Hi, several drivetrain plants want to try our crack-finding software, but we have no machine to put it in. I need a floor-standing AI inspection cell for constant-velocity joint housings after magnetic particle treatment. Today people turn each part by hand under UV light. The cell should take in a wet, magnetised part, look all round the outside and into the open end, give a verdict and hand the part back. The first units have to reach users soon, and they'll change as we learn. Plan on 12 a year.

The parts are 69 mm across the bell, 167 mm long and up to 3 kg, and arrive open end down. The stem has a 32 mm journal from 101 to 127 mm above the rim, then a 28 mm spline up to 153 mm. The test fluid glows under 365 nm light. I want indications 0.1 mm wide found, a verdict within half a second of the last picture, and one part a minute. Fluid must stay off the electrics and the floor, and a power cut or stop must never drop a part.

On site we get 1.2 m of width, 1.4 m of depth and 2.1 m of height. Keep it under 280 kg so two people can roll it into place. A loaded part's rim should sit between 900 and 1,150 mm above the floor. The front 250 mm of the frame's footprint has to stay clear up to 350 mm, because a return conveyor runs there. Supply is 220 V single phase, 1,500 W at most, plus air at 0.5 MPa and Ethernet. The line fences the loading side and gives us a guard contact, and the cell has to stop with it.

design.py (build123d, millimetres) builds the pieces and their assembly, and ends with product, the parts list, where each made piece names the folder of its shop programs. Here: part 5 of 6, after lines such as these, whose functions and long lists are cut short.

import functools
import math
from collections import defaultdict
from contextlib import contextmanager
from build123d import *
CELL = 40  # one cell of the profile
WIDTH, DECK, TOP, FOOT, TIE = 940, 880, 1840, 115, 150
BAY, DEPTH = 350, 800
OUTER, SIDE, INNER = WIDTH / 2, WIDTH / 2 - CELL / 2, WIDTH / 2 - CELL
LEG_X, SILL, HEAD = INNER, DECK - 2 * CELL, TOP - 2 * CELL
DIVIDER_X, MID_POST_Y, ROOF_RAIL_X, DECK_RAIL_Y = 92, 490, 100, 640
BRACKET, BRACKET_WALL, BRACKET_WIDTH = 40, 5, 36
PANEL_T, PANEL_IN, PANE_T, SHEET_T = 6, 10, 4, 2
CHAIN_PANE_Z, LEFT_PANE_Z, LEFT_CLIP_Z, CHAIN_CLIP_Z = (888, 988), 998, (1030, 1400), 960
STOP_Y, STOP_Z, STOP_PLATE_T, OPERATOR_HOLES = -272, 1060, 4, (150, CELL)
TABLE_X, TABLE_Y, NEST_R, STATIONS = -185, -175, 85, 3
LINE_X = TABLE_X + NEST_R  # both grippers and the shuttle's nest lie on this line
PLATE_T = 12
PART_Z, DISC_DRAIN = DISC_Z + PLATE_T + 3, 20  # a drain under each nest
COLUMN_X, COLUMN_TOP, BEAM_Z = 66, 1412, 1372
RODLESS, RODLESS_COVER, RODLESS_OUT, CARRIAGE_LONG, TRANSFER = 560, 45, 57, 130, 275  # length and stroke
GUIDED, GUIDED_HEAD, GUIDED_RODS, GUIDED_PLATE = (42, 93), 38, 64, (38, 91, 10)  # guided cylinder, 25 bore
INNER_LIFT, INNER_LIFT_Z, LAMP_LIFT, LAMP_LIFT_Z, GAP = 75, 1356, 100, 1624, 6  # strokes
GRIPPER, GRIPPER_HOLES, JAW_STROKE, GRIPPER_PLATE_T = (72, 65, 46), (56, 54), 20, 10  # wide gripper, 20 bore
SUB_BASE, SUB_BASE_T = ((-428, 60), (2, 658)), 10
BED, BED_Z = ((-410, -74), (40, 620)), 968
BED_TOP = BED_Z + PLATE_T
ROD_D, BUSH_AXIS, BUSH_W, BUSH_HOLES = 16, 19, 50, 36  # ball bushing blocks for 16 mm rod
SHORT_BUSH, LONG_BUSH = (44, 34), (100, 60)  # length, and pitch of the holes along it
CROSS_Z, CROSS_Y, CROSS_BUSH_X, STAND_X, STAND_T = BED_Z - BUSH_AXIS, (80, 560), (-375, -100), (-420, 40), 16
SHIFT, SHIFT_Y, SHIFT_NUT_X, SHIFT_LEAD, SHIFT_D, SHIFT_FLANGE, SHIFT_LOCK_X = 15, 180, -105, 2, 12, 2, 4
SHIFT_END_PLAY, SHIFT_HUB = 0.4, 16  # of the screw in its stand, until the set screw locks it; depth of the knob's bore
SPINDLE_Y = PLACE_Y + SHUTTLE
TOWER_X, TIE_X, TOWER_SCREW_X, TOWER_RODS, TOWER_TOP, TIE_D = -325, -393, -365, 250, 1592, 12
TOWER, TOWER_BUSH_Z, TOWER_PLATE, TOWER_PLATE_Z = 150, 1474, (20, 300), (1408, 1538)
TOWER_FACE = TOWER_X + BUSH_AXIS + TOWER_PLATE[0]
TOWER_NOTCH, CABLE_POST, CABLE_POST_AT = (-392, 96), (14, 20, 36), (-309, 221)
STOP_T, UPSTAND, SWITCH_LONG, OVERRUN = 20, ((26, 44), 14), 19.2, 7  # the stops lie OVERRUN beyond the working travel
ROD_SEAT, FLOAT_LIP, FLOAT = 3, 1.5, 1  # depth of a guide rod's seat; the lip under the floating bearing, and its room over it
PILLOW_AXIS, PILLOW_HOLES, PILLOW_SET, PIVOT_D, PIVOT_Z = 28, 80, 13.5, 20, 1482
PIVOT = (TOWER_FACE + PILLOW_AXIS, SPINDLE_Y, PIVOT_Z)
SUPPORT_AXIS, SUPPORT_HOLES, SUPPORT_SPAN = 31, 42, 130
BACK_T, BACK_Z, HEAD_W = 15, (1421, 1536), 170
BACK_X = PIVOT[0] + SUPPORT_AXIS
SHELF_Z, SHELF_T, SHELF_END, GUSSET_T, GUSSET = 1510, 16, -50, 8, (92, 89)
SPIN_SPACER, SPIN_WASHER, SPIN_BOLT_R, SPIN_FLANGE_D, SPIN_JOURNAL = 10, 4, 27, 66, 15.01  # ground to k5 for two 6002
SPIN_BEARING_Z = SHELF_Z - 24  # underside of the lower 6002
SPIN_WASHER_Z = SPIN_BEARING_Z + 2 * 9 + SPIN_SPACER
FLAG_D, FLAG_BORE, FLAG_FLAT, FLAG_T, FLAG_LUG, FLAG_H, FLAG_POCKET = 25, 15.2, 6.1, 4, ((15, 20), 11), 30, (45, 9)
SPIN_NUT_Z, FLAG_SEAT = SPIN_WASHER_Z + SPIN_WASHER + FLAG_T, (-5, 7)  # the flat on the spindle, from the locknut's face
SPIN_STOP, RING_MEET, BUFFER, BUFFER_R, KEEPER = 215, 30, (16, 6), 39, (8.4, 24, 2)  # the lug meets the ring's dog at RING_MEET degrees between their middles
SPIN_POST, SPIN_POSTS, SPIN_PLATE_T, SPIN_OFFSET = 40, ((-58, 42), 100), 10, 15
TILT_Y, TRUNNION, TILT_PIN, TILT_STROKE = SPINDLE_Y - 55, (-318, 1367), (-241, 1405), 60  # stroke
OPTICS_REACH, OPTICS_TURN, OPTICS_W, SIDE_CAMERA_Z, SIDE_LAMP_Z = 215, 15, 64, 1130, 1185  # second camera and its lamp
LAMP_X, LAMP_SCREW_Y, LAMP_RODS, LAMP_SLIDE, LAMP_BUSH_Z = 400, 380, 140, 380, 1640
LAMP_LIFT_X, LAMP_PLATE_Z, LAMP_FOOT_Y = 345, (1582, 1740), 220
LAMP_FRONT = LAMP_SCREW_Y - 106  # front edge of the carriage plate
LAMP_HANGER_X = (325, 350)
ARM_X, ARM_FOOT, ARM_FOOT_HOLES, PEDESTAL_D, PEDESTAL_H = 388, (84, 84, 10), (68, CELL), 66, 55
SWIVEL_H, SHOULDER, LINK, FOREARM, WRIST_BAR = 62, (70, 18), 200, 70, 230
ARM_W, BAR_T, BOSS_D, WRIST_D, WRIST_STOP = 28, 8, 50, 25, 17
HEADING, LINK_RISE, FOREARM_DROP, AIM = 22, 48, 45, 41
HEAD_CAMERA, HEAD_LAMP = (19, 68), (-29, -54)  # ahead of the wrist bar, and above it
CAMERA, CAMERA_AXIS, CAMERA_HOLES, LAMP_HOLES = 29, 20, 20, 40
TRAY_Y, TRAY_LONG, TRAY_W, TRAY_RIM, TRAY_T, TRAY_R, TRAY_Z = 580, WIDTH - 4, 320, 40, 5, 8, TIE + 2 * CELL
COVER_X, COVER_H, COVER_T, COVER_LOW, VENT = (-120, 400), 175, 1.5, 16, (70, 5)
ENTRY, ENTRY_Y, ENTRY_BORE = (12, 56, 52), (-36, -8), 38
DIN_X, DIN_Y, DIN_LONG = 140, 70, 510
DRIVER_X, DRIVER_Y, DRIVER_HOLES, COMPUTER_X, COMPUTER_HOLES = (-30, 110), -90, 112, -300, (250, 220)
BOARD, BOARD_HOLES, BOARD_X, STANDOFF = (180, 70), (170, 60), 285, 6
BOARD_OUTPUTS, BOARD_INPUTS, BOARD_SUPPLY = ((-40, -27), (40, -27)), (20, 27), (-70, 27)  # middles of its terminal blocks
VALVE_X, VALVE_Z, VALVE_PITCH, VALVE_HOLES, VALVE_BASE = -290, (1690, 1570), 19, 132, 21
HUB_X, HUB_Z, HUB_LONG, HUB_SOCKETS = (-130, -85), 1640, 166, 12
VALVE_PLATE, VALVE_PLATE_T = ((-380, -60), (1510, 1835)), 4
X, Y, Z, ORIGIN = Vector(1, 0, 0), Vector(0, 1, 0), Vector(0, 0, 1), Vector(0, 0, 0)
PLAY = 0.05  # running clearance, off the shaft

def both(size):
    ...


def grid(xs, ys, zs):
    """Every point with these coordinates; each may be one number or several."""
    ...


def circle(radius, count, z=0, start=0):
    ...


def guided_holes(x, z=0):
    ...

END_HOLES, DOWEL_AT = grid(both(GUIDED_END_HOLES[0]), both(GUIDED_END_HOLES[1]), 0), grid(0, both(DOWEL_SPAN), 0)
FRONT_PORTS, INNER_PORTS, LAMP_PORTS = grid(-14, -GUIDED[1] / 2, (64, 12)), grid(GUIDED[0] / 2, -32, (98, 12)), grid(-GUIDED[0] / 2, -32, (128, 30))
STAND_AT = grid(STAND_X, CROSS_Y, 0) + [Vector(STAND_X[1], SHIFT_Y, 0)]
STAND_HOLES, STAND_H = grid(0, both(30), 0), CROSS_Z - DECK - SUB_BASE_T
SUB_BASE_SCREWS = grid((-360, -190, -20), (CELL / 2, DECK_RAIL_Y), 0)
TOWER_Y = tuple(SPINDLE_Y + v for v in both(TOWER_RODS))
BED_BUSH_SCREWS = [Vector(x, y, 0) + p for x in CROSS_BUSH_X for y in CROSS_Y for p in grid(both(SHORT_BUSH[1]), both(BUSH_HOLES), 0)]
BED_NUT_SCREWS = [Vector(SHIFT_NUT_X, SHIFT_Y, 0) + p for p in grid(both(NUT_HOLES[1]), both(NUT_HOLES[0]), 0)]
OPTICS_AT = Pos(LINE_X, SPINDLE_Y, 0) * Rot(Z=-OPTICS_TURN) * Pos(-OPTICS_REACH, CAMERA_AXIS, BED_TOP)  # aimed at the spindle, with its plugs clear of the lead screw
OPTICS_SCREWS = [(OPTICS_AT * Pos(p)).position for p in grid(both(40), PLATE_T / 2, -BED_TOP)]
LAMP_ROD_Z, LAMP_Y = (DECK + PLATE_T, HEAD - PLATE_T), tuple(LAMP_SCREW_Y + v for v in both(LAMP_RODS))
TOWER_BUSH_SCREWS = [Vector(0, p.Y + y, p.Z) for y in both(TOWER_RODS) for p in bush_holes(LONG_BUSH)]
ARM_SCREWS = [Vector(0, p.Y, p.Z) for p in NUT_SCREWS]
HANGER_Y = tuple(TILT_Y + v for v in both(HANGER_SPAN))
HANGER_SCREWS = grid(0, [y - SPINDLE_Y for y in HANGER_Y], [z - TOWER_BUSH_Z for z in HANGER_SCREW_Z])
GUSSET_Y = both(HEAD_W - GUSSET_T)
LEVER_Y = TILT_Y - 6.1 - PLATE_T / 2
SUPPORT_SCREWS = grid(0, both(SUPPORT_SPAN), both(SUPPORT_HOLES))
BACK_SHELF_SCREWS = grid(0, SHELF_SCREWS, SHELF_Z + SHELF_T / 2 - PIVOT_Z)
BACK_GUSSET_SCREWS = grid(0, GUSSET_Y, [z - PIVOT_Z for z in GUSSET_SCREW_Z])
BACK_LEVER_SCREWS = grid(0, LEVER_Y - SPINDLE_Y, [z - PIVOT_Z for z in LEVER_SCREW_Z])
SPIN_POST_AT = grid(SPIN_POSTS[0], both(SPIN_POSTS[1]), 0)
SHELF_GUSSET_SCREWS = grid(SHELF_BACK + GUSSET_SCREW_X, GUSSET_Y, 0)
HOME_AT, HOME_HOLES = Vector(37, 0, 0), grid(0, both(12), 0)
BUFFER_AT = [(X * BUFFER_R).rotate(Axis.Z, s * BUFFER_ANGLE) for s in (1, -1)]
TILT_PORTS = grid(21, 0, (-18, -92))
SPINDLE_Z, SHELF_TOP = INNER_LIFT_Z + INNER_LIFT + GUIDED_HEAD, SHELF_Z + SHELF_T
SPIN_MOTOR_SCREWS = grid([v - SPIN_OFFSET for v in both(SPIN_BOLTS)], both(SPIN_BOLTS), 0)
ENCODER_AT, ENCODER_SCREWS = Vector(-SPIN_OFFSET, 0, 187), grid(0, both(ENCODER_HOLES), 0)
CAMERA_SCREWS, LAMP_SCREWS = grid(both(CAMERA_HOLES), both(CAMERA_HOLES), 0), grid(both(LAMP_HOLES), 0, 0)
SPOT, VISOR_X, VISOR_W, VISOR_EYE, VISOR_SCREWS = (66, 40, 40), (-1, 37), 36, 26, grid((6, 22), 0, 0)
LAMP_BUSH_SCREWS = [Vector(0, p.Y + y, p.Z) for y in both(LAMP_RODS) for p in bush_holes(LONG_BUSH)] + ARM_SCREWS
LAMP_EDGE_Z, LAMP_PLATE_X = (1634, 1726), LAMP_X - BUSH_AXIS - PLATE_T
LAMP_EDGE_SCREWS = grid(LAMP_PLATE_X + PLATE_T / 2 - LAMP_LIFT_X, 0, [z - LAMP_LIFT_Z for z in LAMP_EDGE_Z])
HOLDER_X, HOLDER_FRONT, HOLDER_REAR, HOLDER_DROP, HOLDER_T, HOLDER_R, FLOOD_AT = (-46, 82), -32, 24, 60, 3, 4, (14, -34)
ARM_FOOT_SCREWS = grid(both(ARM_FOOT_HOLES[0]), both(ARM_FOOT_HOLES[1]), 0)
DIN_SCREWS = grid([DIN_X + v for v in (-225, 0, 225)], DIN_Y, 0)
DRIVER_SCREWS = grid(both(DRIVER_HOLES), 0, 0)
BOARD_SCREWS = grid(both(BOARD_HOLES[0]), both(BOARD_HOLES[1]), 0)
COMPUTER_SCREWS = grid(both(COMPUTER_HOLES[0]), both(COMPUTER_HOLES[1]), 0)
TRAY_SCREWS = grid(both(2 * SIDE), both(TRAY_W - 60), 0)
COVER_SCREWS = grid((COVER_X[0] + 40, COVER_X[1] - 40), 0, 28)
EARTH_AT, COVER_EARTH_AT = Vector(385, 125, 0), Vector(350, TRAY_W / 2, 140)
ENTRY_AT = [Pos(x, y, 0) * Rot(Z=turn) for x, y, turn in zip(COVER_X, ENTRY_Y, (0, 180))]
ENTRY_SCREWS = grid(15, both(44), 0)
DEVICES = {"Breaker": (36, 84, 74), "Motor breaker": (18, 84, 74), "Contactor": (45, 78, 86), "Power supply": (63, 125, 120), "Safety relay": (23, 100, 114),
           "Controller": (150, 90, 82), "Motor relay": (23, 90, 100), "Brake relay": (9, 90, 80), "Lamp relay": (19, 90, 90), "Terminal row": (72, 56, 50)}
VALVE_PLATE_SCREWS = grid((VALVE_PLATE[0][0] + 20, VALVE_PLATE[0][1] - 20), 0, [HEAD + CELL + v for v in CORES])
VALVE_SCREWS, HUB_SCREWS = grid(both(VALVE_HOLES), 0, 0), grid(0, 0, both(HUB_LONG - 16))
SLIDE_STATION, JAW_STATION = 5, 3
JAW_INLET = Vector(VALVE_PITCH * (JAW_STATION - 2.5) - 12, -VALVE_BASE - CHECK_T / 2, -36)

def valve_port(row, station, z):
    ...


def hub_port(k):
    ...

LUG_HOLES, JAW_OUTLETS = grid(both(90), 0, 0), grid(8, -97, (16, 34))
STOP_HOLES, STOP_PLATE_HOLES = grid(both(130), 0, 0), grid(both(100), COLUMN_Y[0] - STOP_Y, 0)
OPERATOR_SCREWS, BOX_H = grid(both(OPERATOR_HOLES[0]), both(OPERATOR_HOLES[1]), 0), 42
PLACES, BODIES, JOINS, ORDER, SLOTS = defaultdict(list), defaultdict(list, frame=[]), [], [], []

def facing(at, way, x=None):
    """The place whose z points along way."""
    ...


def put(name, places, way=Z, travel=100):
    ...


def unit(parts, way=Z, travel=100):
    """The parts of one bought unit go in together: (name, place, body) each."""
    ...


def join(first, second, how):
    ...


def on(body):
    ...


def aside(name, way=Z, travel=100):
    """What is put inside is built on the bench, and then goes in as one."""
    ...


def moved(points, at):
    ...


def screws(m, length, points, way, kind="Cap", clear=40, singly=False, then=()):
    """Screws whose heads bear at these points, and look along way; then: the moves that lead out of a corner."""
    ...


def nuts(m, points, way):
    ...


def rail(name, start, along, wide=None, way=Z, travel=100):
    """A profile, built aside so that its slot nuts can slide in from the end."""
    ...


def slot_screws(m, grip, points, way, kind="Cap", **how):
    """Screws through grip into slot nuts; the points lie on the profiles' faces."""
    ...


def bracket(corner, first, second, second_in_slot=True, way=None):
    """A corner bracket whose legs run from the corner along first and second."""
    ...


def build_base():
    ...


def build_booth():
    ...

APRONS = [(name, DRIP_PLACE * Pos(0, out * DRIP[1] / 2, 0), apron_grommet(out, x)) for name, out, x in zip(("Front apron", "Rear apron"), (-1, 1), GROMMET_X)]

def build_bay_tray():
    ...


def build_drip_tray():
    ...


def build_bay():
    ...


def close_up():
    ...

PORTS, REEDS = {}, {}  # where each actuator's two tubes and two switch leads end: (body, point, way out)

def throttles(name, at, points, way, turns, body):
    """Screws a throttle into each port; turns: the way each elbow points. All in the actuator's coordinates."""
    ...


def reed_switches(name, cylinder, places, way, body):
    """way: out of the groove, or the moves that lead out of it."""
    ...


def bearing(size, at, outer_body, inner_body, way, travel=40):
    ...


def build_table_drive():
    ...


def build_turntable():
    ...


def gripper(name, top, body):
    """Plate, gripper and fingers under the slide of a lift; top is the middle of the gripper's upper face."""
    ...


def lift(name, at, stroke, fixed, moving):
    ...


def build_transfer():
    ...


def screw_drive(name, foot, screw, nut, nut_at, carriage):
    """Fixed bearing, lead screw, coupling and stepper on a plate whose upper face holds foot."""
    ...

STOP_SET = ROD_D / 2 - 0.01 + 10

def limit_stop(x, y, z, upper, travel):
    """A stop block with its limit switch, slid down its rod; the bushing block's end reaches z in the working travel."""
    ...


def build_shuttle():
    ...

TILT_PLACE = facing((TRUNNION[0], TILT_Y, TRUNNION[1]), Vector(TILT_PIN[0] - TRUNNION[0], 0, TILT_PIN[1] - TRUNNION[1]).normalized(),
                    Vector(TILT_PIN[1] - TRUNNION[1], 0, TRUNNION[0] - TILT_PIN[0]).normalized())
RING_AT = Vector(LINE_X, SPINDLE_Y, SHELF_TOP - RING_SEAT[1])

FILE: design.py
def build_spindle(axis):
    upper = bearing("6002", axis + Z * (SPIN_WASHER_Z - 9), "head", "spindle", -Z)
    with aside("spin bearings", -Z):
        put("Spin housing", axis + Z * SHELF_Z)
        lower = bearing("6002", axis + Z * SPIN_BEARING_Z, "head", "spindle", Z)
        put("Spin ring", axis + Z * (SPIN_BEARING_Z + 9))
        with on("spindle"):
            put("Spin spacer", axis + Z * (SPIN_BEARING_Z + 9))
    screws(4, 16, moved(circle(SPIN_BOLT_R, 4, SHELF_Z - 8, 45), axis), -Z)
    with on("spindle"):
        with aside("spindle", -Z, 250):
            lift("Inner lift", Pos(axis + Z * INNER_LIFT_Z), INNER_LIFT, "spindle", "inner slide")
            gripper("inner", axis + Z * (INNER_LIFT_Z - GAP - GUIDED_PLATE[2] - GRIPPER_PLATE_T), "inner slide")
            throttles("inner lift", Pos(axis + Z * INNER_LIFT_Z), INNER_PORTS, X, [(0, -1, 0)] * 2, "spindle")
            spindle = put("Spin spindle", axis + Z * SPINDLE_Z)
            screws(5, 16, moved(END_HOLES, axis + Z * (SPINDLE_Z + 6)), Z)
        join(spindle, [lower[1], upper[1]], "press")
        put("Spin washer", axis + Z * SPIN_WASHER_Z)
        put("Home flag", axis + Z * (SPIN_NUT_Z - FLAG_T))
        put("Spin locknut", axis + Z * SPIN_NUT_Z)
        join(put("Spin coupling", axis + Z * (SPIN_NUT_Z + 7)), spindle, "clamp")
    with on("stop ring"):
        put("Stop ring", RING_AT)
    buffers, switch = moved(BUFFER_AT, axis + Z * SHELF_TOP), axis + HOME_AT + Z * SHELF_TOP
    put("Stop buffer", buffers)
    put("Keeper washer", moved(buffers, Z * BUFFER[1]))
    put("Buffer pin", buffers)
    put("Switch spacer", moved(HOME_HOLES, switch))
    put("Home switch", switch + Z * STANDOFF)
    screws(3, 35, moved(HOME_HOLES, switch + Z * (STANDOFF + 22)), Z)


def build_spin_motor(axis):
    put("Spin post", moved(SPIN_POST_AT, axis + Z * SHELF_TOP))
    plate = axis + Z * (SHELF_TOP + SPIN_POST)
    with aside("spin motor"):
        put("Spin motor plate", plate)
        motor = unit([("Spin motor", plate + Z * SPIN_PLATE_T), ("Spin motor shaft", plate + Z * SPIN_PLATE_T, "spindle")])
        screws(5, 20, moved(SPIN_MOTOR_SCREWS, plate), -Z)
        tail = plate + Z * SPIN_PLATE_T + ENCODER_AT
        put("Spin encoder", tail)
        screws(3, 8, moved(ENCODER_SCREWS, tail + Z * 3), Z)
    screws(5, 65, moved(SPIN_POST_AT, plate + Z * SPIN_PLATE_T), Z)
    join(["Spin coupling-1"], motor[1:], "clamp")


def build_head():
    axis, back, pivot = Vector(LINE_X, SPINDLE_Y, 0), Vector(BACK_X, SPINDLE_Y, PIVOT_Z), Vector(PIVOT)
    put("Back plate", back)
    put("Tilt lever", (TILT_PIN[0], LEVER_Y, TILT_PIN[1]), -X)
    screws(5, 25, moved(BACK_LEVER_SCREWS, back + X * BACK_T), X)
    put("Shelf", axis + Z * SHELF_Z, X)
    screws(6, 30, moved(BACK_SHELF_SCREWS, back), -X)
    put("Gusset", grid(BACK_X + BACK_T, [SPINDLE_Y + y for y in GUSSET_Y], SHELF_Z), X, 200)
    screws(4, 25, moved(BACK_GUSSET_SCREWS, back), -X)
    screws(4, 25, moved(SHELF_GUSSET_SCREWS, axis + Z * SHELF_TOP), Z)
    supports = put("Shaft support", [pivot + Y * y for y in both(SUPPORT_SPAN)], -X)
    screws(6, 20, moved(SUPPORT_SCREWS, back - X * 10), -X)
    build_spindle(axis)
    shaft_copy = put("Pivot shaft", facing(pivot - Y * (TOWER_RODS + 34) / 2, Y), -Y, 320)
    join(shaft_copy, supports, "clamp")
    for way in (-Y, Y):
        at = Pos(pivot + way * TOWER_RODS / 2) * Rot(X=90 - 90 * way.Y)
        unit([("Pillow block", at, "tower carriage"), ("Pillow ring", at)], way)
        for out in (X, at.z_axis.direction):
            screws(5, 5, at.position + way * PILLOW_SET + out * (PIVOT_D / 2 - 0.01 + 5), out, "Set", 15)

def build_tower():
    foot, middle = Vector(TOWER_SCREW_X, SPINDLE_Y, BED_TOP), Vector(TOWER_X + BUSH_AXIS, SPINDLE_Y, TOWER_BUSH_Z)
    screw_drive("tower", foot, "Tower screw", "Tower nut", (TOWER_SCREW_X, SPINDLE_Y, TOWER_BUSH_Z), "tower carriage")
    for name, x, m, seated in (("Tower rod", TOWER_X, 8, ROD_SEAT), ("Tie rod", TIE_X, 6, 0)):
        put(name, grid(x, TOWER_Y, BED_TOP - seated))
        screws(m, 25, grid(x, TOWER_Y, BED_Z), -Z)
    lowest = TOWER_BUSH_Z - LONG_BUSH[0] / 2 - TOWER
    front_stop = Vector(TOWER_X, TOWER_Y[0], lowest - OVERRUN - STOP_T)
    put("Stop block", front_stop, Z, 400)
    screws(8, 10, front_stop + Vector(STOP_SET, 0, STOP_T / 2), X, "Set", 15)
    limit_stop(TOWER_X, TOWER_Y[1], lowest, False, 400)
    sunk = middle + X * (TOWER_PLATE[0] - 5.5)
    with on("tower carriage"):
        with aside("tower carriage", Z, 320):
            put("Tower carriage", middle)
            put("Long bush block", grid(TOWER_X, TOWER_Y, TOWER_BUSH_Z), -X)
            screws(5, 25, moved(TOWER_BUSH_SCREWS, sunk), X)
            with aside("tilt cylinder", -Z, 120):
                parts = unit([("Tilt cylinder", TILT_PLACE, "tilt barrel"), ("Tilt rod", TILT_PLACE, "tilt rod")])
                reed_switches("tilt", parts, [TILT_PLACE * Pos(-21, 0, z) for z in (-21, -74)], -TILT_PLACE.x_axis.direction, "tilt barrel")
                throttles("tilt", TILT_PLACE, TILT_PORTS, X, [(0, 1, 0)] * 2, "tilt barrel")
                for y, way in zip(HANGER_Y, (-Y, Y)):
                    eye = Vector(TRUNNION[0], y, TRUNNION[1])
                    with aside(f"hanger {len(PLACES['Hanger']) + 1}", way):
                        join(put("Hanger", eye), put("Trunnion bush", facing(eye - Y * 4, Y), Y, 20), "press")
            screws(5, 25, moved(HANGER_SCREWS, sunk), X)
        put("Nut arm", middle, Z, 200)
        screws(5, 65, moved(ARM_SCREWS, sunk), X)
    limit_stop(TOWER_X, TOWER_Y[1], TOWER_BUSH_Z + LONG_BUSH[0] / 2, True, 120)
    with aside("tower top"):
        put("Tower top", (0, SPINDLE_Y, TOWER_TOP))
        put("Cable post", (*CABLE_POST_AT, TOWER_TOP + PLATE_T))
        screws(4, 20, Vector(*CABLE_POST_AT, TOWER_TOP), -Z)
    for x, m in ((TOWER_X, 8), (TIE_X, 6)):
        screws(m, 25, grid(x, TOWER_Y, TOWER_TOP + PLATE_T), Z)
    with on("head"):
        with aside("head", X, 400):
            build_head()
        put("Tilt pin", facing((TILT_PIN[0], LEVER_Y + PLATE_T / 2, TILT_PIN[1]), Y), Y, 40)
    with on("tower carriage"):
        screws(8, 25, grid(TOWER_FACE + 11, TOWER_Y, [PIVOT_Z + v for v in both(PILLOW_HOLES)]), X)


def camera(at, grip, length, lens="Lens"):
    out = at.z_axis.direction
    put("Camera", at, out)
    screws(3, length, moved(CAMERA_SCREWS, at * Pos(0, 0, -grip)), -out)
    put(lens, at * facing((CAMERA / 2 + 10, 0, CAMERA_AXIS), X), at.x_axis.direction, 20)


def lamp(name, at, grip, length):
    put(name, at, at.z_axis.direction)
    screws(5, length, moved(LAMP_SCREWS, at * Pos(0, 0, -grip)), -at.z_axis.direction)


SIDE_CAMERA, SIDE_LAMP = (OPTICS_AT * facing(Z * (z - BED_TOP), -Y, X) for z in (SIDE_CAMERA_Z, SIDE_LAMP_Z))
SHIFT_LOCK_AT = Vector(STAND_X[1] + SHIFT_LOCK_X, SHIFT_Y, CROSS_Z + (8 - PLAY) / 2 + 12)


def build_bed():
    floor = Z * (DECK + SUB_BASE_T)
    nut = facing((SHIFT_NUT_X, SHIFT_Y, CROSS_Z), X, Z)
    with aside("booth machine", [Z * 30, -Y * 850]):
        with on("bed"):
            put("Bed", Z * BED_Z)
            put("Short bush block", [facing((x, y, CROSS_Z), X, Z) for x in CROSS_BUSH_X for y in CROSS_Y], -Z)
            unit([("Shift nut", nut), ("Shift screw", facing((STAND_X[1], SHIFT_Y, CROSS_Z), X), "shift screw")], -Z)
            screws(5, 16, moved(BED_BUSH_SCREWS + BED_NUT_SCREWS, Z * (BED_TOP - 6)), Z)
            build_shuttle()
            build_tower()
            with aside("side optics", [Z * 5, X * 40, Y * 400]):
                put("Optics stand", OPTICS_AT)
                camera(SIDE_CAMERA, PLATE_T, 16, "Side lens")
                lamp("Spot lamp", SIDE_LAMP, PLATE_T, 20)
            screws(6, 25, moved(OPTICS_SCREWS, Z * BED_Z), -Z)
        put("Cross rod", [facing((STAND_X[0] - STAND_T / 2, y, CROSS_Z), X) for y in CROSS_Y], X, 520)
        collar = facing((CROSS_BUSH_X[1] + SHORT_BUSH[0] / 2 + SHIFT, CROSS_Y[1], CROSS_Z), X, -Z)
        put("Stop collar", collar, X, 130)
        screws(6, 8, moved([Vector(ROD_D / 2 - 0.01 + 8, 0, 6)], collar), -Z, "Set", 15)
        for at in STAND_AT[:4]:
            put("Rod stand", at + floor, X if at.X > 0 else -X)
            screws(6, 8, at + Z * (CROSS_Z + ROD_D / 2 - 0.01 + 8), Z, "Set", 15)
        with aside("screw stand", X):
            join(put("Screw stand", STAND_AT[4] + floor), put("Shift bush", facing((STAND_X[1] - STAND_T / 2, SHIFT_Y, CROSS_Z), X), -X, 20), "press")
        with on("shift lock"):
            screws(5, 12, SHIFT_LOCK_AT, Z, "Set", 15)
        with on("shift screw"):
            hub = facing((STAND_X[1] + (STAND_T + SHIFT_END_PLAY) / 2, SHIFT_Y, CROSS_Z), X, Z)
            put("Shift knob", hub, X)
            screws(4, 5, moved([Vector((8 - PLAY) / 2 + 5, 0, 5)], hub), Z, "Set", 15)
        put("Sub-base", Z * DECK, -Z)
        screws(6, 20, [at + p + Z * DECK for at in STAND_AT for p in STAND_HOLES], -Z, "Sunk")
    slot_screws(8, SUB_BASE_T, moved(SUB_BASE_SCREWS, Z * DECK), Z, clear=15, singly=True)
    with on("head"):
        build_spin_motor(Vector(LINE_X, SPINDLE_Y, 0))


LAMP_LIFT_PLACE = Pos(LAMP_LIFT_X, LAMP_FRONT - PLATE_T - GUIDED[0] / 2, LAMP_LIFT_Z) * Rot(Z=90)
HOLDER_AT = LAMP_LIFT_PLACE.position - Z * (GAP + GUIDED_PLATE[2])
FLOOD = facing(HOLDER_AT + Vector(FLOOD_AT[0], HOLDER_FRONT + HOLDER_T, FLOOD_AT[1]), Y, -X)


def build_lamp_slide():
    foot, turn = Vector(LAMP_X, LAMP_SCREW_Y, DECK + PLATE_T), Rot(Z=180)
    for y in (LAMP_SCREW_Y + v for v in both(LAMP_FOOT_Y)):
        bracket((INNER, y, DECK), -Z, -X, second_in_slot=False)
    with aside("lamp slide", Z, 1100):
        put("Lamp foot", foot - Z * PLATE_T)
        screw = screw_drive("lamp", foot, "Lamp screw", "Lamp nut", Pos(LAMP_X, LAMP_SCREW_Y, LAMP_BUSH_Z) * turn, "lamp carriage")
        put("Lamp rod", grid(LAMP_X, LAMP_Y, foot.Z - ROD_SEAT))
        screws(8, 25, grid(LAMP_X, LAMP_Y, DECK), -Z)
        limit_stop(LAMP_X, LAMP_Y[1], LAMP_BUSH_Z - LONG_BUSH[0] / 2 - LAMP_SLIDE, False, 620)
        with on("lamp carriage"):
            put("Long bush block", [Pos(LAMP_X, y, LAMP_BUSH_Z) * turn for y in LAMP_Y], Z, 200)
            middle = Vector(LAMP_PLATE_X, LAMP_SCREW_Y, LAMP_BUSH_Z)
            put("Lamp carriage", middle, -X)
            screws(5, 20, moved(LAMP_BUSH_SCREWS, middle), -X)
            front = Vector(LAMP_LIFT_X, LAMP_FRONT - PLATE_T, LAMP_LIFT_Z)
            put("Lamp bracket", front, -Y)
            screws(5, 16, moved(LAMP_EDGE_SCREWS, front + Y * 5.5), -Y)
            with aside("lamp lift", -Y):
                lift("Lamp lift", LAMP_LIFT_PLACE, LAMP_LIFT, "lamp carriage", "lamp slide")
                throttles("lamp lift", LAMP_LIFT_PLACE, LAMP_PORTS, -X, [(0, -1, -0.8)] * 2, "lamp carriage")
                with on("lamp slide"):
                    put("Lamp holder", HOLDER_AT, -Z)
                    screws(5, 12, [HOLDER_AT + Vector(p.Y, p.X, -HOLDER_T) for p in END_HOLES], -Z)
                    lamp("Flood lamp", FLOOD, HOLDER_T, 12)
            screws(5, 45, moved(guided_holes(4 - GUIDED[0] / 2), LAMP_LIFT_PLACE), -Y)
        limit_stop(LAMP_X, LAMP_Y[1], LAMP_BUSH_Z + LONG_BUSH[0] / 2, True, 100)
        top = Vector(LAMP_X, LAMP_SCREW_Y, LAMP_ROD_Z[1])
        put("Lamp top", top)
        join(bearing("6000", top + Z * (FLOAT_LIP + FLOAT), "frame", "lamp screw", Z)[1:], screw, "press")
        screws(8, 25, grid(LAMP_X, LAMP_Y, HEAD), Z)
    screws(8, 16, grid(INNER - CELL / 2, [LAMP_SCREW_Y + v for v in both(LAMP_FOOT_Y)], DECK - BRACKET_WALL), -Z, clear=150)


def build_roof_rails():
    rail("Roof rail", (ROOF_RAIL_X, CELL, HEAD + CELL / 2), Y)
    for y, inward in ((CELL, Y), (DEPTH - CELL, -Y)):
        bracket((ROOF_RAIL_X + CELL / 2, y, HEAD + CELL / 2), X, inward)
    rail("Roof cross rail", (ROOF_RAIL_X + CELL / 2, LAMP_SCREW_Y, HEAD + CELL / 2), X)
    bracket((ROOF_RAIL_X + CELL / 2, LAMP_SCREW_Y - CELL / 2, HEAD + CELL / 2), X, -Y)
    bracket((INNER, LAMP_SCREW_Y + CELL / 2, HEAD + CELL / 2), -X, Y, way=Z)
    slot_screws(5, PLATE_T - 5.5, grid(LAMP_HANGER_X, LAMP_SCREW_Y, HEAD), -Z, clear=250, then=[-X * 120])


# The arm's joints, each in the frame of the one before; the pitch axes are y.
SWIVEL_AT = Pos(ARM_X, 0, DECK + ARM_FOOT[2] + PEDESTAL_H) * Rot(Z=-HEADING)
SHOULDER_AT = SWIVEL_AT * Pos(-SHOULDER[0], 0, SHOULDER[1]) * Rot(Y=LINK_RISE)
ELBOW_AT = SHOULDER_AT * Pos(-LINK, 0, 0) * Rot(Y=-LINK_RISE - FOREARM_DROP)
WRIST_AT = ELBOW_AT * Pos(-FOREARM, 0, 0) * Rot(Y=FOREARM_DROP + AIM)
ARM_HEAD = WRIST_AT * Pos(0, ARM_W / 2 + WRIST_BAR, 0)
ARM_CAMERA, ARM_LAMP = (ARM_HEAD * facing((-ahead, 0, above), -Y, -X) for ahead, above in (HEAD_CAMERA, HEAD_LAMP))


def build_arm():
    foot, rear = Vector(ARM_X, 0, DECK), SWIVEL_AT.y_axis.direction
    with aside("arm pedestal"):
        put("Arm foot", foot)
        put("Pedestal", foot + Z * ARM_FOOT[2])
        screws(6, 20, moved(circle(20, 3), foot), -Z, "Sunk")
    slot_screws(5, ARM_FOOT[2], moved(ARM_FOOT_SCREWS, foot), Z)
    with aside("camera arm", [Z * 70, -Y * 700]):
        with on("arm swivel"):
            with aside("swivel"):
                join(put("Swivel", SWIVEL_AT), put("Swivel bush", SWIVEL_AT * Pos(0, 0, 6)), "press")
        with on("arm link"):
            put("Link bar", SHOULDER_AT * Pos(0, (ARM_W + BAR_T) / 2, 0), rear)
            with on("forearm"):
                with aside("forearm", -rear):
                    join(put("Forearm", ELBOW_AT), put("Wrist bush", WRIST_AT * facing(-Y * 12.5, Y), rear), "press")
                    stops = screws(4, 8, (ELBOW_AT * Pos(WRIST_STOP - FOREARM, ARM_W / 2, 0)).position, rear)
            put("Link bar", SHOULDER_AT * Pos(0, -(ARM_W + BAR_T) / 2, 0), -rear)
            put("Clamp knob", [at * facing(-Y * (ARM_W / 2 + BAR_T), -Y) for at in (SHOULDER_AT, ELBOW_AT)], -rear)
            put("Flange nut", [at * facing(Y * (ARM_W / 2 + BAR_T), Y) for at in (SHOULDER_AT, ELBOW_AT)], rear, 20)
        with on("arm head"):
            bar = WRIST_AT * facing(Y * ARM_W / 2, Y, X)
            put("Wrist bar", bar, rear)
            stops += screws(4, 8, (bar * Pos(0, WRIST_D / 2, 4)).position, bar.y_axis.direction)
            put("Wrist knob", WRIST_AT * facing(-Y * ARM_W / 2, -Y), -rear)
            with aside("arm optics", rear):
                put("Head plate", ARM_HEAD)
                camera(ARM_CAMERA, BAR_T, 12)
                with aside("arm lamp", -rear):
                    visor = ARM_LAMP * facing((0, -SPOT[1] / 2, SPOT[2] / 2), -Y, X)
                    put("Spot lamp", ARM_LAMP)
                    put("Lamp visor", visor, visor.z_axis.direction)
                    screws(3, 8, moved(VISOR_SCREWS, visor * Pos(0, 0, SHEET_T)), visor.z_axis.direction, "Button")
                screws(5, 16, moved(LAMP_SCREWS, ARM_LAMP * Pos(0, 0, -BAR_T)), rear)
            screws(4, 16, moved(grid(both(14), BAR_T, 0), ARM_HEAD), rear)
    put("Lock knob", SWIVEL_AT * Pos(0, 0, SWIVEL_H))
    return stops


TRAY_AT, WALL_Y = Vector(0, TRAY_Y, TRAY_Z), DEPTH - CELL
FLOOR_AT, VALVE_Y = TRAY_AT + Z * TRAY_T, WALL_Y - VALVE_PLATE_T
RAIL_ORDER = ["Breaker", "Motor breaker", "Contactor", "Power supply", "Brake relay", "Motor relay", "Motor relay", "Safety relay", "Controller", "Lamp relay", "Terminal row"]
RAIL_START = [DIN_X - DIN_LONG / 2 + 7 + sum(DEVICES[name][0] + 1.5 for name in RAIL_ORDER[:k]) for k in range(len(RAIL_ORDER))]
AIR_AT, LINE_AT = (facing((x, DEPTH, SILL + CELL / 2), Y, -X) for x in (-120, 40))  # on the back of the rear rail, outside the guarded space, with free room for hose and plug
INLET_AT = facing((-OUTER, CELL / 2, 420), -X, Z)
STOP_AT, OPERATOR_AT = facing((COLUMN_X + CELL, STOP_Y, STOP_Z), -X, Z), facing((-OUTER, TABLE_Y, SILL + CELL), -X, Y)
HUBS = [Vector(x, VALVE_Y, HUB_Z) for x in HUB_X]
FRAME_EARTH_AT = facing((SIDE, TRAY_Y - TRAY_W / 2 - 30, TRAY_Z), Z, Y)


def build_controls():
    with aside("controls", Z, 700):
        put("Control tray", TRAY_AT)
        din = put("DIN rail", FLOOR_AT + Vector(DIN_X, DIN_Y, 0))
        screws(4, 6, moved(DIN_SCREWS, FLOOR_AT + Z), Z, "Button")
        for name, x in zip(RAIL_ORDER, RAIL_START):
            join(put(name, FLOOR_AT + Vector(x, DIN_Y, 0), X, 520), din, "clamp")
        put("Stepper driver", [FLOOR_AT + Vector(x, DRIVER_Y, 0) for x in DRIVER_X])
        put("Computer", FLOOR_AT + X * COMPUTER_X)
        screws(4, 8, [p + FLOOR_AT + Vector(x, DRIVER_Y, 3) for x in DRIVER_X for p in DRIVER_SCREWS] + moved(COMPUTER_SCREWS, FLOOR_AT + Vector(COMPUTER_X, 0, 3)), Z, "Button")
        put("Lock washer", FLOOR_AT + EARTH_AT)
        put("Earth lug", FLOOR_AT + EARTH_AT + Z)
        screws(4, 6, FLOOR_AT + EARTH_AT + Z * 1.8, Z, "Button")
        put("Cable entry", [Pos(FLOOR_AT) * at for at in ENTRY_AT])
        screws(4, 8, [p for at in ENTRY_AT for p in moved(ENTRY_SCREWS, Pos(FLOOR_AT + Z * 3) * at)], Z, "Button")
        board = FLOOR_AT + Vector(BOARD_X, DRIVER_Y, 0)
        put("Board spacer", moved(BOARD_SCREWS, board))
        put("Valve board", board + Z * STANDOFF)
        screws(3, 12, moved(BOARD_SCREWS, board + Z * (STANDOFF + 1.6)), Z, "Button")
        with aside("control cover", Z, 200):
            stud = TRAY_AT + COVER_EARTH_AT
            put("Control cover", TRAY_AT)
            screws(4, 8, stud + Y * COVER_T, Y, "Button")
            put("Lock washer", facing(stud, -Y), -Y, 20)
            put("Earth lug", facing(stud - Y, -Y, X), -Y, 20)
            nuts(4, [stud - Y * 1.8], -Y)
        for way in (Y, -Y):
            screws(4, 6, moved(COVER_SCREWS, TRAY_AT + way * (TRAY_W / 2 + COVER_T)), way, "Button")
    slot_screws(5, TRAY_T, moved(TRAY_SCREWS, TRAY_AT), Z, "Button")
    put("Frame lug", FRAME_EARTH_AT)
    slot_screws(8, 1, [FRAME_EARTH_AT.position], Z)


def build_services():
    with aside("valves", [-Y * 20, Z * 400]):
        put("Valve plate", Y * WALL_Y)
        rows = [Vector(VALVE_X, VALVE_Y, z) for z in VALVE_Z]
        put("Valve row", rows[0], -Y)
        put("Booth valve row", rows[1], -Y)
        screws(4, 25, [p + at - Y * VALVE_BASE for at in rows for p in VALVE_SCREWS], -Y)
        put("Sensor hub", HUBS, -Y)
        screws(4, 20, [p + at - Y * 16 for at in HUBS for p in HUB_SCREWS], -Y)
    slot_screws(5, VALVE_PLATE_T, moved(VALVE_PLATE_SCREWS, Y * WALL_Y), -Y)
    for name, at in (("Air unit", AIR_AT), ("Line socket", LINE_AT), ("Mains inlet", INLET_AT)):
        put(name, at, [at.z_axis.direction * 10, -Z * 200])
        slot_screws(5, 3, moved(LUG_HOLES, at), at.z_axis.direction, "Button", clear=70, then=[-Z * 200])
    with aside("stop box", X):
        put("Stop plate", STOP_AT)
        unit([("Stop box", STOP_AT), ("Stop button", STOP_AT * Pos(24, 0, BOX_H)), ("Verdict lamp", STOP_AT * Pos(-28, 0, BOX_H))], -X)
        screws(5, 8, moved(STOP_HOLES, STOP_AT * Pos(0, 0, 3)), -X, "Button")
    slot_screws(5, STOP_PLATE_T, moved(STOP_PLATE_HOLES, STOP_AT), X, "Button")
    buttons = [(name, OPERATOR_AT * Pos(x, 0, BOX_H)) for name, x in (("Operator stop", -40), ("Start button", 6), ("Reset button", 44))]
    unit([("Operator box", OPERATOR_AT), *buttons], -X)
    slot_screws(5, 3, moved(OPERATOR_SCREWS, OPERATOR_AT), -X, "Button")


build_base()
build_controls()
build_booth()
build_bed()
build_lamp_slide()
build_roof_rails()
build_bay()
build_bay_tray()
build_table_drive()
NESTS = build_turntable()
build_transfer()
WRIST_STOPS = build_arm()
build_drip_tray()
build_services()
close_up()
with on("table"):
    join(put("Workpiece", circle(NEST_R, STATIONS, PART_Z)[2] + Vector(TABLE_X, TABLE_Y, 0), [Z * 60, -Y * 300]), NESTS[2:], "rests")


# ======================================================================== tubes and cables

CABLES = []


def via(body, *corners):
    """Corners of a way: points, or (x, y, z) with a fourth number for the radius of the bend."""
    return [(body, Vector(*tuple(c)[:3]), tuple(c)[3] if len(tuple(c)) > 3 else None) for c in corners]


def hanging(body, *corners):
    """The same for a hose that hangs free."""
    return via(body, *[(*c, 500) for c in corners])


def cable(d, *ways, finish="black rubber"):
    corners = [corner for way in ways for corner in way]
    legs = [b[1] - a[1] for a, b in zip(corners, corners[1:])]
    through = [(*corners[0][:2], legs[0])]
    for k, (body, p, radius) in enumerate(corners[1:-1]):
        before, after = legs[k:k + 2]
        room = min(before.length * (0.5 if k else 1), after.length * (0.5 if k + 2 < len(legs) else 1))
        back = min(room, (radius or 6 * d) * math.tan(math.radians(before.get_angle(after)) / 2))
        through += [(body, p - before.normalized() * back, before), (body, p + after.normalized() * back, after)]
    through.append((*corners[-1][:2], legs[-1]))
    through = [a for a, b in zip(through, through[1:]) if (b[1] - a[1]).length > 2] + through[-1:]
    CABLES.append({"d": d, "finish": finish, "through": [[body, [round(v, 1) for v in p], [round(v, 3) for v in way.normalized()]] for body, p, way in through]})


def loom(way, count, pitch):
    """The ways of several strands that are tied together."""
    legs = [(b[1] - a[1]).normalized() for a, b in zip(way, way[1:])]
    spots = circle(pitch / 2, 2) if count == 2 else [ORIGIN] + circle(pitch, 6) + circle(pitch * math.sqrt(3), 6, start=30)
    strands = []
    for spot in spots[:count]:
        offset, strand = Plane(ORIGIN, z_dir=legs[0]).from_local_coords(spot), []
        for (body, p, radius), before, after in zip(way, legs[:1] + legs, legs + legs[-1:]):
            mitre = offset - before * (offset.dot(before + after) / before.dot(before + after))
            strand.append((body, p + mitre, radius or 5 * pitch))
            offset = mitre - after * mitre.dot(after)
        strands.append(strand)
    return strands


def plug(body, at, point, way, length=25):
    """A cable's end at a point of a piece, in that piece's coordinates."""
    return via(body, *moved([Vector(point), Vector(point) + way * length], at))[::-1]


def tubes(name, row, station, ways):
    """The two 6 mm tubes from a valve to its cylinder."""
    for dz, way, (body, port_at, out) in zip(both(18), ways, PORTS[name]):
        valve = Vector(VALVE_X, VALVE_Y, VALVE_Z[row]) + valve_port(row, station, -dz)
        cable(6, via("frame", valve, (valve.X, VALVE_Y - 98 - dz, valve.Z)), way, hanging(body, port_at + out * 28), via(body, port_at))


def switch_lead(socket, way, *ends):
    """From a socket of the hubs to one switch, or side by side from two sockets to the two switches of an axis."""
    for k, end in enumerate(ends):
        at = HUBS[socket // HUB_SOCKETS] + hub_port(socket % HUB_SOCKETS + k)
        cable(3, via("frame", at, at - Y * 35), [(body, p + Vector(2.2, 0, 2.2) * k, r) for body, p, r in way], end)


def reed_ends(name):
    return [via(body, p + out * 12, p + out * 2) for body, p, out in REEDS[name]]


def prox_end(k, body):
    return plug(body, PLACES["Proximity switch"][k], Z * 10, Z, 14)


def pipe_front():
    """Along the roof rail, down behind the beam, and on to the three cylinders of the transfer."""
    roof = loom(via("frame", (-205, 655, 1735), (-160, 655, 1780), (54, 655, 1780), (54, 190, 1780), (34, 150, 1630), (26, 130, 1540)), 9, 6.5)
    beam = loom(hanging("frame", (22, 100, 1436), (52, -60, 1432), (56, -250, 1432), (62, -350, 1446)), 2, 6.5)
    tubes("transfer", 0, SLIDE_STATION, [a + b for a, b in zip(roof[:2], beam)])
    out = -BAY + RODLESS_COVER + 15  # each switch's lead lies in its groove, under the carriage, as far as this
    switch_lead(18, roof[6][1:] + via("frame", (0, 95, 1450), (-20, 60, 1428), (-20, -240, 1428)),
                *[via("frame", (p.X, out, p.Z + 26), (p.X, out, p.Z), p - Y * 9) for _, p, _ in REEDS["transfer"]])
    arch = loom(hanging("frame", (24, 60, 1470), (8, -70, 1490)) + hanging("transfer carriage", (-40, -150, 1556), (-130, -210, 1560), (-178, -230, 1480)), 3, 6.5)
    tubes("front lift", 0, 4, [roof[2] + arch[0], roof[3] + arch[1] + hanging("transfer carriage", (-178, -230, 1410))])
    switch_lead(16, roof[7][1:] + arch[2] + hanging("transfer carriage", (-160, -200, 1400)), *reed_ends("front lift"))
    loop = loom(hanging("frame", (50, 90, 1450), (92, -50, 1445), (125, -80, 1380), (178, -110, 1240), (150, -135, 1110), (45, -185, 1130)) + hanging("front slide", (-10, -228, 1256)), 3, 6.5)
    tubes("front jaws", 0, JAW_STATION, [roof[4] + loop[0] + hanging("front slide", (-45, -228, 1272)), roof[5] + loop[1]])
    switch_lead(14, roof[8][1:] + loop[2] + hanging("front slide", (-60, -236, 1256)), *reed_ends("front jaws"))


def pipe_head():
    """From the roof rail into a hanging loop, whose slack gives the tower's travel, the tilt, and half a turn each way."""
    drop = loom(via("frame", (-200, 625, 1600), (10, 625, 1745), (54, 560, 1752), (54, 330, 1752)) + hanging("frame", (35, 280, 1600))
                + hanging("head", (45, 240, 1480), (45, 240, 1270), (-50, 245, 1270)) + hanging("spindle", (-58, 268, 1400)), 7, 6.5)
    tubes("inner lift", 1, 4, [drop[0], drop[1][:-1]])
    switch_lead(12, drop[4][1:] + hanging("spindle", (-125, 280, 1430)), *reed_ends("inner lift"))
    loop = loom(hanging("spindle", (-42, 290, 1445), (0, 335, 1410)) + hanging("inner slide", (10, 300, 1305)), 3, 6.5)
    tubes("inner jaws", 1, JAW_STATION, [drop[2] + loop[0] + hanging("inner slide", (-40, 300, 1280)), drop[3] + loop[1]])
    switch_lead(10, drop[5][1:] + loop[2] + hanging("inner slide", (-60, 290, 1275)), *reed_ends("inner jaws"))
    switch_lead(3, drop[6][1:5] + hanging("head", (20, 320, 1480)), plug("head", PLACES["Home switch"][0], (16, 0, 11), X))


def pipe_bed():
    """Between the tower's rear rods to the tilt cylinder, and down the rear wall to the shuttle."""
    tower = loom(via("frame", (-345, 625, 1500), (-371, 600, 1380)) + hanging("bed", (-362, 540, 1228), (-362, 450, 1228)), 3, 6.5)
    tubes("tilt", 1, 1, [tower[0] + hanging("tilt barrel", (-335, 385, 1290)), tower[1] + hanging("tilt barrel", (-389, 385, 1270))])
    switch_lead(6, via("frame", (-200, 680, 1490)) + tower[2] + hanging("tilt barrel", (-405, 385, 1340), (-395, 325, 1385)), *reed_ends("tilt"))
    limits = [prox_end(k, "bed") for k in (0, 1)]
    switch_lead(8, via("frame", (-200, 670, 1475)) + hanging("bed", (-260, 620, 1400)), *[via("bed", end[0][1] + Y * 30) + end for end in limits])
    wall = loom(via("frame", (-255, 670, 1500), (-200, 735, 1400), (-200, 735, 1120), (-80, 700, 1060)), 3, 6.5)
    tubes("shuttle", 1, SLIDE_STATION, [wall[0] + via("bed", (-70, 520, 1030)), wall[1]])
    switch_lead(4, wall[2][1:3] + via("bed", (-146, 690, 1040)), via("bed", (-146, 530, 1030)) + reed_ends("shuttle")[0], reed_ends("shuttle")[1])


def pipe_table():
    """Down the rear wall, and forward under the bed to the index pin and the table's switch."""
    under = loom(via("frame", (-300, 610, 1670), (-300, 610, 1490), (-228, 735, 1380), (-228, 735, 905), (-228, 60, 905)), 4, 6.5)
    tubes("index", 0, 1, [under[0] + via("frame", (-255, 12, 976)), under[1] + via("frame", (-250, 12, 948))])
    switch_lead(0, under[2][2:] + via("frame", (-140, 10, 915), (-130, -50, 935)), *reed_ends("index"))
    switch_lead(2, under[3][2:] + via("frame", (-145, 10, 925), (-140, -30, 968)), prox_end(4, "frame"))


def pipe_lamp():
    """Over the roof rails, down the right post, and up in a loop to the lamp lift. Gives the way of the lamp's own cable."""
    roof = loom(via("frame", (-215, 690, 1760), (-170, 690, 1820), (408, 690, 1820), (408, 128, 1820), (415, 128, 1440))
                + hanging("frame", (415, 128, 1290), (415, 190, 1290)) + hanging("lamp carriage", (415, 190, 1500)), 5, 6.5)
    tubes("lamp lift", 0, 2, [roof[0] + hanging("lamp carriage", (415, 195, 1680)), roof[1] + hanging("lamp carriage", (418, 188, 1600))])
    switch_lead(20, roof[2][1:] + via("lamp carriage", (406, 194, 1615)), *[via("lamp carriage", (400, 197, end[0][1].Z - 8)) + end for end in reed_ends("lamp lift")])
    limits = [prox_end(k, "frame") for k in (2, 3)]
    switch_lead(22, roof[3][1:3] + via("frame", (408, 545, 1820)), *[via("frame", end[0][1] + Y * 25) + end for end in limits])
    return roof[4]


def terminal(k, place=0.5, rear=False):
    """From a terminal of the k-th device on the rail, straight up."""
    wide, long, high = DEVICES[RAIL_ORDER[k]]
    at = FLOOR_AT + Vector(RAIL_START[k] + wide * place, DIN_Y + (long / 2 - 9) * (1 if rear else -1), high - 16)
    return via("frame", at, at + Z * 36)


def upright(point):
    """From a plug on a driver or on the board, straight up."""
    return via("frame", FLOOR_AT + Vector(point), FLOOR_AT + Vector(point) + Z * 60)


def wire_up(d, start, strand, *more, **finish):
    """From a terminal down into its lane on the tray, and on along the strand."""
    over, lane = start[-1][1], strand[0][1]
    cable(d, start, via("frame", (over.X, lane.Y, over.Z), (over.X, lane.Y, lane.Z)), strand[1:], *more, **finish)


BREAKER, MOTOR_BREAKER, CONTACTOR, SUPPLY, BRAKE_RELAY, TABLE_RELAY, SPIN_RELAY, SAFETY, PLC, LAMP_RELAY, TERMINALS = range(len(RAIL_ORDER))
EARTH, PALE = "#6f9a2e plastic", "#dfe2ea plastic"
DRIVER_PLUGS = [Vector(x, DRIVER_Y - 42, 20) for x in DRIVER_X]
BOARD_PLUGS = [Vector(BOARD_X, DRIVER_Y, STANDOFF + 12) + Vector(*p) for p in (*BOARD_OUTPUTS, BOARD_INPUTS, BOARD_SUPPLY)]

def wire_tray():
    links = [(BREAKER, 0.75, MOTOR_BREAKER, 0.25), (MOTOR_BREAKER, 0.75, CONTACTOR, 0.3), (BREAKER, 0.25, SUPPLY, 0.3), (CONTACTOR, 0.5, TABLE_RELAY, 0.25),
             (CONTACTOR, 0.7, SPIN_RELAY, 0.25), (SUPPLY, 0.8, TERMINALS, 0.2), (SAFETY, 0.25, CONTACTOR, 0.9), (SAFETY, 0.75, TERMINALS, 0.3), (SAFETY, 0.5, PLC, 0.05),
             (PLC, 0.9, TERMINALS, 0.45), (PLC, 0.1, TABLE_RELAY, 0.75), (PLC, 0.2, SPIN_RELAY, 0.75), (PLC, 0.7, LAMP_RELAY, 0.25), (LAMP_RELAY, 0.75, TERMINALS, 0.1)]
    for k, (first, a, second, b) in enumerate(links):
        start, end = terminal(first, a, True)[0][1], terminal(second, b, True)[0][1]
        cable(3, via("frame", start, *[(p.X, p.Y, FLOOR_AT.Z + 124 + 3 * k) for p in (start, end)], end))
    for k, (first, a) in enumerate(((CONTACTOR, 0.5), (PLC, 0.5), (TABLE_RELAY, 0.2))):  # the brake relay's supply, its input, and its output to the brake's core
        start, end = terminal(first, a)[0][1], terminal(BRAKE_RELAY, 0.17 + 0.33 * k)[0][1]
        cable(3, via("frame", start, *[(p.X, p.Y, FLOOR_AT.Z + 150 - 6 * k) for p in (start, end)], end))
    tray_lug, cover_lug = (plug("frame", at, (-17, 0, 2.3), -X, 43) for at in PLACES["Earth lug"])
    cable(4, terminal(TERMINALS, 0.55, True), via("frame", FLOOR_AT + EARTH_AT + Vector(-60, 0, 70)), tray_lug, finish=EARTH)
    cable(4, terminal(TERMINALS, 0.7, True), hanging("frame", FLOOR_AT + Vector(300, 142, 80), FLOOR_AT + Vector(200, 146, 60), FLOOR_AT + Vector(200, 150, 135)), cover_lug, finish=EARTH)
    for k, plug_at in enumerate(DRIVER_PLUGS):
        cable(5, terminal(PLC, 0.1 + 0.1 * k), upright(plug_at + X * 30)[::-1])
        cable(4, terminal(SAFETY, 0.25 + 0.25 * k), upright(plug_at + X * 10)[::-1])
    cable(6, terminal(PLC, 0.9), upright(BOARD_PLUGS[2])[::-1])
    cable(4, terminal(TERMINALS, 0.8), upright(BOARD_PLUGS[3])[::-1])


def lanes(end, out):
    """Ten ways along the tray, through the cable entry in one end of the cover, and up."""
    y, z, x = TRAY_Y + ENTRY_Y[end], FLOOR_AT.Z + ENTRY[2] / 2, COVER_X[end] + out * 44
    return loom(via("frame", (0, y, z), (x, y, z, 36), (x, y, 470)), 10, 8)


def grommet_ways(end, count):
    """Ways from the base up through the grommet in the drip tray's front or rear lip."""
    _, at, eye = APRONS[end]
    middle = (at * eye).position
    return loom(via("frame", middle - Z * 90, middle + Z * 60), count, 9)


def computer_plug(x, z=330):
    """Into the computer's front."""
    at = Vector(COMPUTER_X + x, TRAY_Y - COMPUTER_HOLES[1] / 2 - 30, z)
    return via("frame", at - Y * 60, at)


def wire_left():
    lane, turn, up = lanes(0, -1), COVER_X[0] - 44, grommet_ways(1, 7)
    wire_up(8, terminal(BREAKER, 0.25), lane[0], hanging("frame", (-300, 110, 640), (-470, 70, 660), (-511, 20, 560), (-503, 20, 470)), plug("frame", INLET_AT, (-8, 0, 16), X + Z * 0.4, 20))
    for d, start, strand, x in ((7, terminal(BREAKER, 0.75), lane[1], 60), (5, terminal(PLC, 0.3), lane[2], 30)):
        wire_up(d, start, strand[:2], via("frame", (turn, strand[0][1].Y, 350 - x / 3), (turn, TRAY_Y - 200, 350 - x / 3)), computer_plug(x, 350 - x / 3))
    brace = via("frame", (-300, 125, 560), (-477, 70, 520), (-477, -40, 530), (-477, -150, 603), (-450, -230, 686), (-450, -325, 781), (-447, -359, 792), (-462, -359, 865), (-481, -356, 900), (-483, -298, 955))
    gap = (CHAIN_PANE_Z[1] + LEFT_PANE_Z) / 2
    wire_up(7, terminal(TABLE_RELAY), lane[3], brace, via("frame", (-473, -270, 972), (-473, -85, 972), (-515, -45, gap, 21), (-410, -45, gap, 21), (-405, -45, 1131)),
            plug("frame", PLACES["Table motor"][0], (0, 62, 135), Y, 35), finish=PALE)
    wire_up(7, terminal(SAFETY, 0.7), lane[4], via("frame", (-300, 125, 665), (-480, 100, 700), (-492, -20, 740)), plug("frame", OPERATOR_AT, (0, 33, 22), Y, 60))
    wire_up(6, upright(DRIVER_PLUGS[0] - X * 25), lane[5], up[5][:1], via("frame", up[5][1][1] - Z * 22, (-350, 600, 815)) + hanging("frame", (-365, 450, 815)), plug("bed", PLACES["Stepper"][0], (0, 34, -47), Y, 18))
    rear = [a + b for a, b in zip((up[1], up[6]), loom(via("frame", (-260, 715, 930), (-260, 715, 1010)) + hanging("bed", (-360, 560, 1040)), 2, 6))]
    wire_up(4, terminal(LAMP_RELAY, 0.2), lane[6], rear[0], via("bed", (-360, 470, SIDE_LAMP_Z - 30)), plug("bed", SIDE_LAMP, (-39, 0, 20), -X, 45))
    cable(5, computer_plug(-30)[::-1], via("frame", (COMPUTER_X - 30, TRAY_Y - 200, 480)), rear[1], via("bed", (-362, 480, SIDE_CAMERA_Z - 30)), plug("bed", SIDE_CAMERA, (-22.5, 0, CAMERA_AXIS), -X, 55))
    wire_up(4, upright(BOARD_PLUGS[0] + X * 10), lane[7], via("frame", (-145, 885, 640), (-145, 885, 794)), plug("frame", AIR_AT, (25, -26, 40), Z, 10))
    wire_up(7, terminal(PLC, 0.4), lane[9], via("frame", (25, 822, 620)), plug("frame", LINE_AT, (15, -20, 22), -Y, 60))
    cable(8, computer_plug(-60)[::-1], via("frame", (COMPUTER_X - 60, TRAY_Y - 220, 500), (55, 822, 560)), plug("frame", LINE_AT, (-15, -20, 22), -Y, 60))
    for z, x, outlet, strand in zip(VALVE_Z, (-398, -386), (-72, -52), (up[0], up[4])):  # air to both valve rows
        start = plug("frame", AIR_AT, (45, outlet, 26), X, 140 + outlet)[::-1]
        cable(8, start, via("frame", start[1][1] + Vector(-20, -30, -95)), strand, via("frame", (x + 20, 715, 950), (x, 745, 1100), (x, 745, z), (VALVE_X - VALVE_HOLES / 2 - 7, 745, z)))
    for z, x, outlet, strand in zip(VALVE_Z, (-410, -374), JAW_OUTLETS, (up[3], up[2])):  # and past the dump valve to both jaws' plates
        inlet = Vector(VALVE_X, VALVE_Y, z) + JAW_INLET
        cable(6, plug("frame", AIR_AT, outlet, -Y, 80)[::-1], via("frame", strand[0][1] - Z * 48), strand[1:], via("frame", (x + 30, 700, 950), (x, inlet.Y, 1100), (x, inlet.Y, inlet.Z), inlet))


def wire_right(flood_way):
    lane, up = lanes(1, 1), grommet_ways(0, 10)
    post = loom(via("frame", (414, 100, 920), (414, 100, 1000), (412, 47, 1080), (412, 47, 1680), (412, 100, 1750), (412, 100, 1820), (100, 100, 1820), (100, 600, 1820), (-60, 600, 1820)), 6, 8)
    post = [a + b for a, b in zip(up, post)]
    wire_up(9, terminal(PLC, 0.6, True), lane[0], post[0], via("frame", (-80, 735, 1780)), plug("frame", Pos(HUBS[1] - Y * 8), Z * HUB_LONG / 2, Z, 40))
    first, second = (plug("frame", Pos(at - Y * 8), -Z * HUB_LONG / 2, -Z, 50) for at in HUBS)
    cable(6, first[::-1], second)
    wire_up(7, terminal(SPIN_RELAY, 0.5, True), lane[1], post[1][:-2], via("frame", (100, 440, 1820)), hanging("frame", (20, 440, 1820), (20, 440, 1520), (10, 370, 1560)),
            plug("head", PLACES["Spin motor"][0], (23.5, 0, 100), X, 50))
    wire_up(5, terminal(PLC, 0.4, True), lane[9], post[5][:-2], via("frame", (100, 410, 1820)), hanging("frame", (35, 410, 1820), (35, 410, 1560), (-10, 370, 1640)),
            plug("head", PLACES["Spin encoder"][0], (24, 0, 8), X, 50))
    for k, z in enumerate(VALVE_Z):
        wire_up(6, upright(BOARD_PLUGS[k]), lane[2 + k], post[2 + k], via("frame", (-175 - 10 * k, 722, 1785), (-175 - 10 * k, 722, z + 43), (VALVE_X + 2.5 * VALVE_PITCH + 8, 722, z + 43)))
    wire_up(4, terminal(LAMP_RELAY), lane[4], post[4][:5], via("frame", (414, 50, 1275)), flood_way[-2:-1], hanging("lamp slide", (435, 200, 1500)), plug("lamp slide", FLOOD, (-58, 0, 24), -X, 18))
    wire_up(6, terminal(SAFETY, 0.1), lane[5], up[9], via("frame", (165, 90, 886), (165, -20, 886)), plug("frame", STOP_AT, (-53, 0, 22), -X, 102))
    arm = [a + b for a, b in zip(up[7:9], loom(hanging("frame", (280, 150, 960)) + hanging("arm head", (330, 290, 915)), 2, 6))]
    wire_up(4, terminal(LAMP_RELAY, 0.8), lane[6], arm[0], plug("arm head", ARM_LAMP, (-39, 0, 20), -X, 30))
    cable(5, computer_plug(0)[::-1], via("frame", (200, 300, 480)), arm[1], plug("arm head", ARM_CAMERA, (-22.5, 0, CAMERA_AXIS), -X, 30))
    wire_up(6, upright(DRIVER_PLUGS[1] - X * 25), lane[7], up[6], via("frame", (335, 220, 830), (340, 490, 785), (400, 490, 778)), plug("frame", PLACES["Stepper"][1], (0, 34, -47), Y, 30))
    wire_up(4, terminal(TERMINALS, 0.6), lane[8][:2], via("frame", (SIDE - 6, TRAY_Y - 40, 330), (SIDE, TRAY_Y - 260, 300)), plug("frame", FRAME_EARTH_AT, (-24, 0, 2.3), -X, 46), finish=EARTH)


pipe_front()
pipe_head()
pipe_bed()
pipe_table()
wire_tray()
wire_left()
wire_right(pipe_lamp())
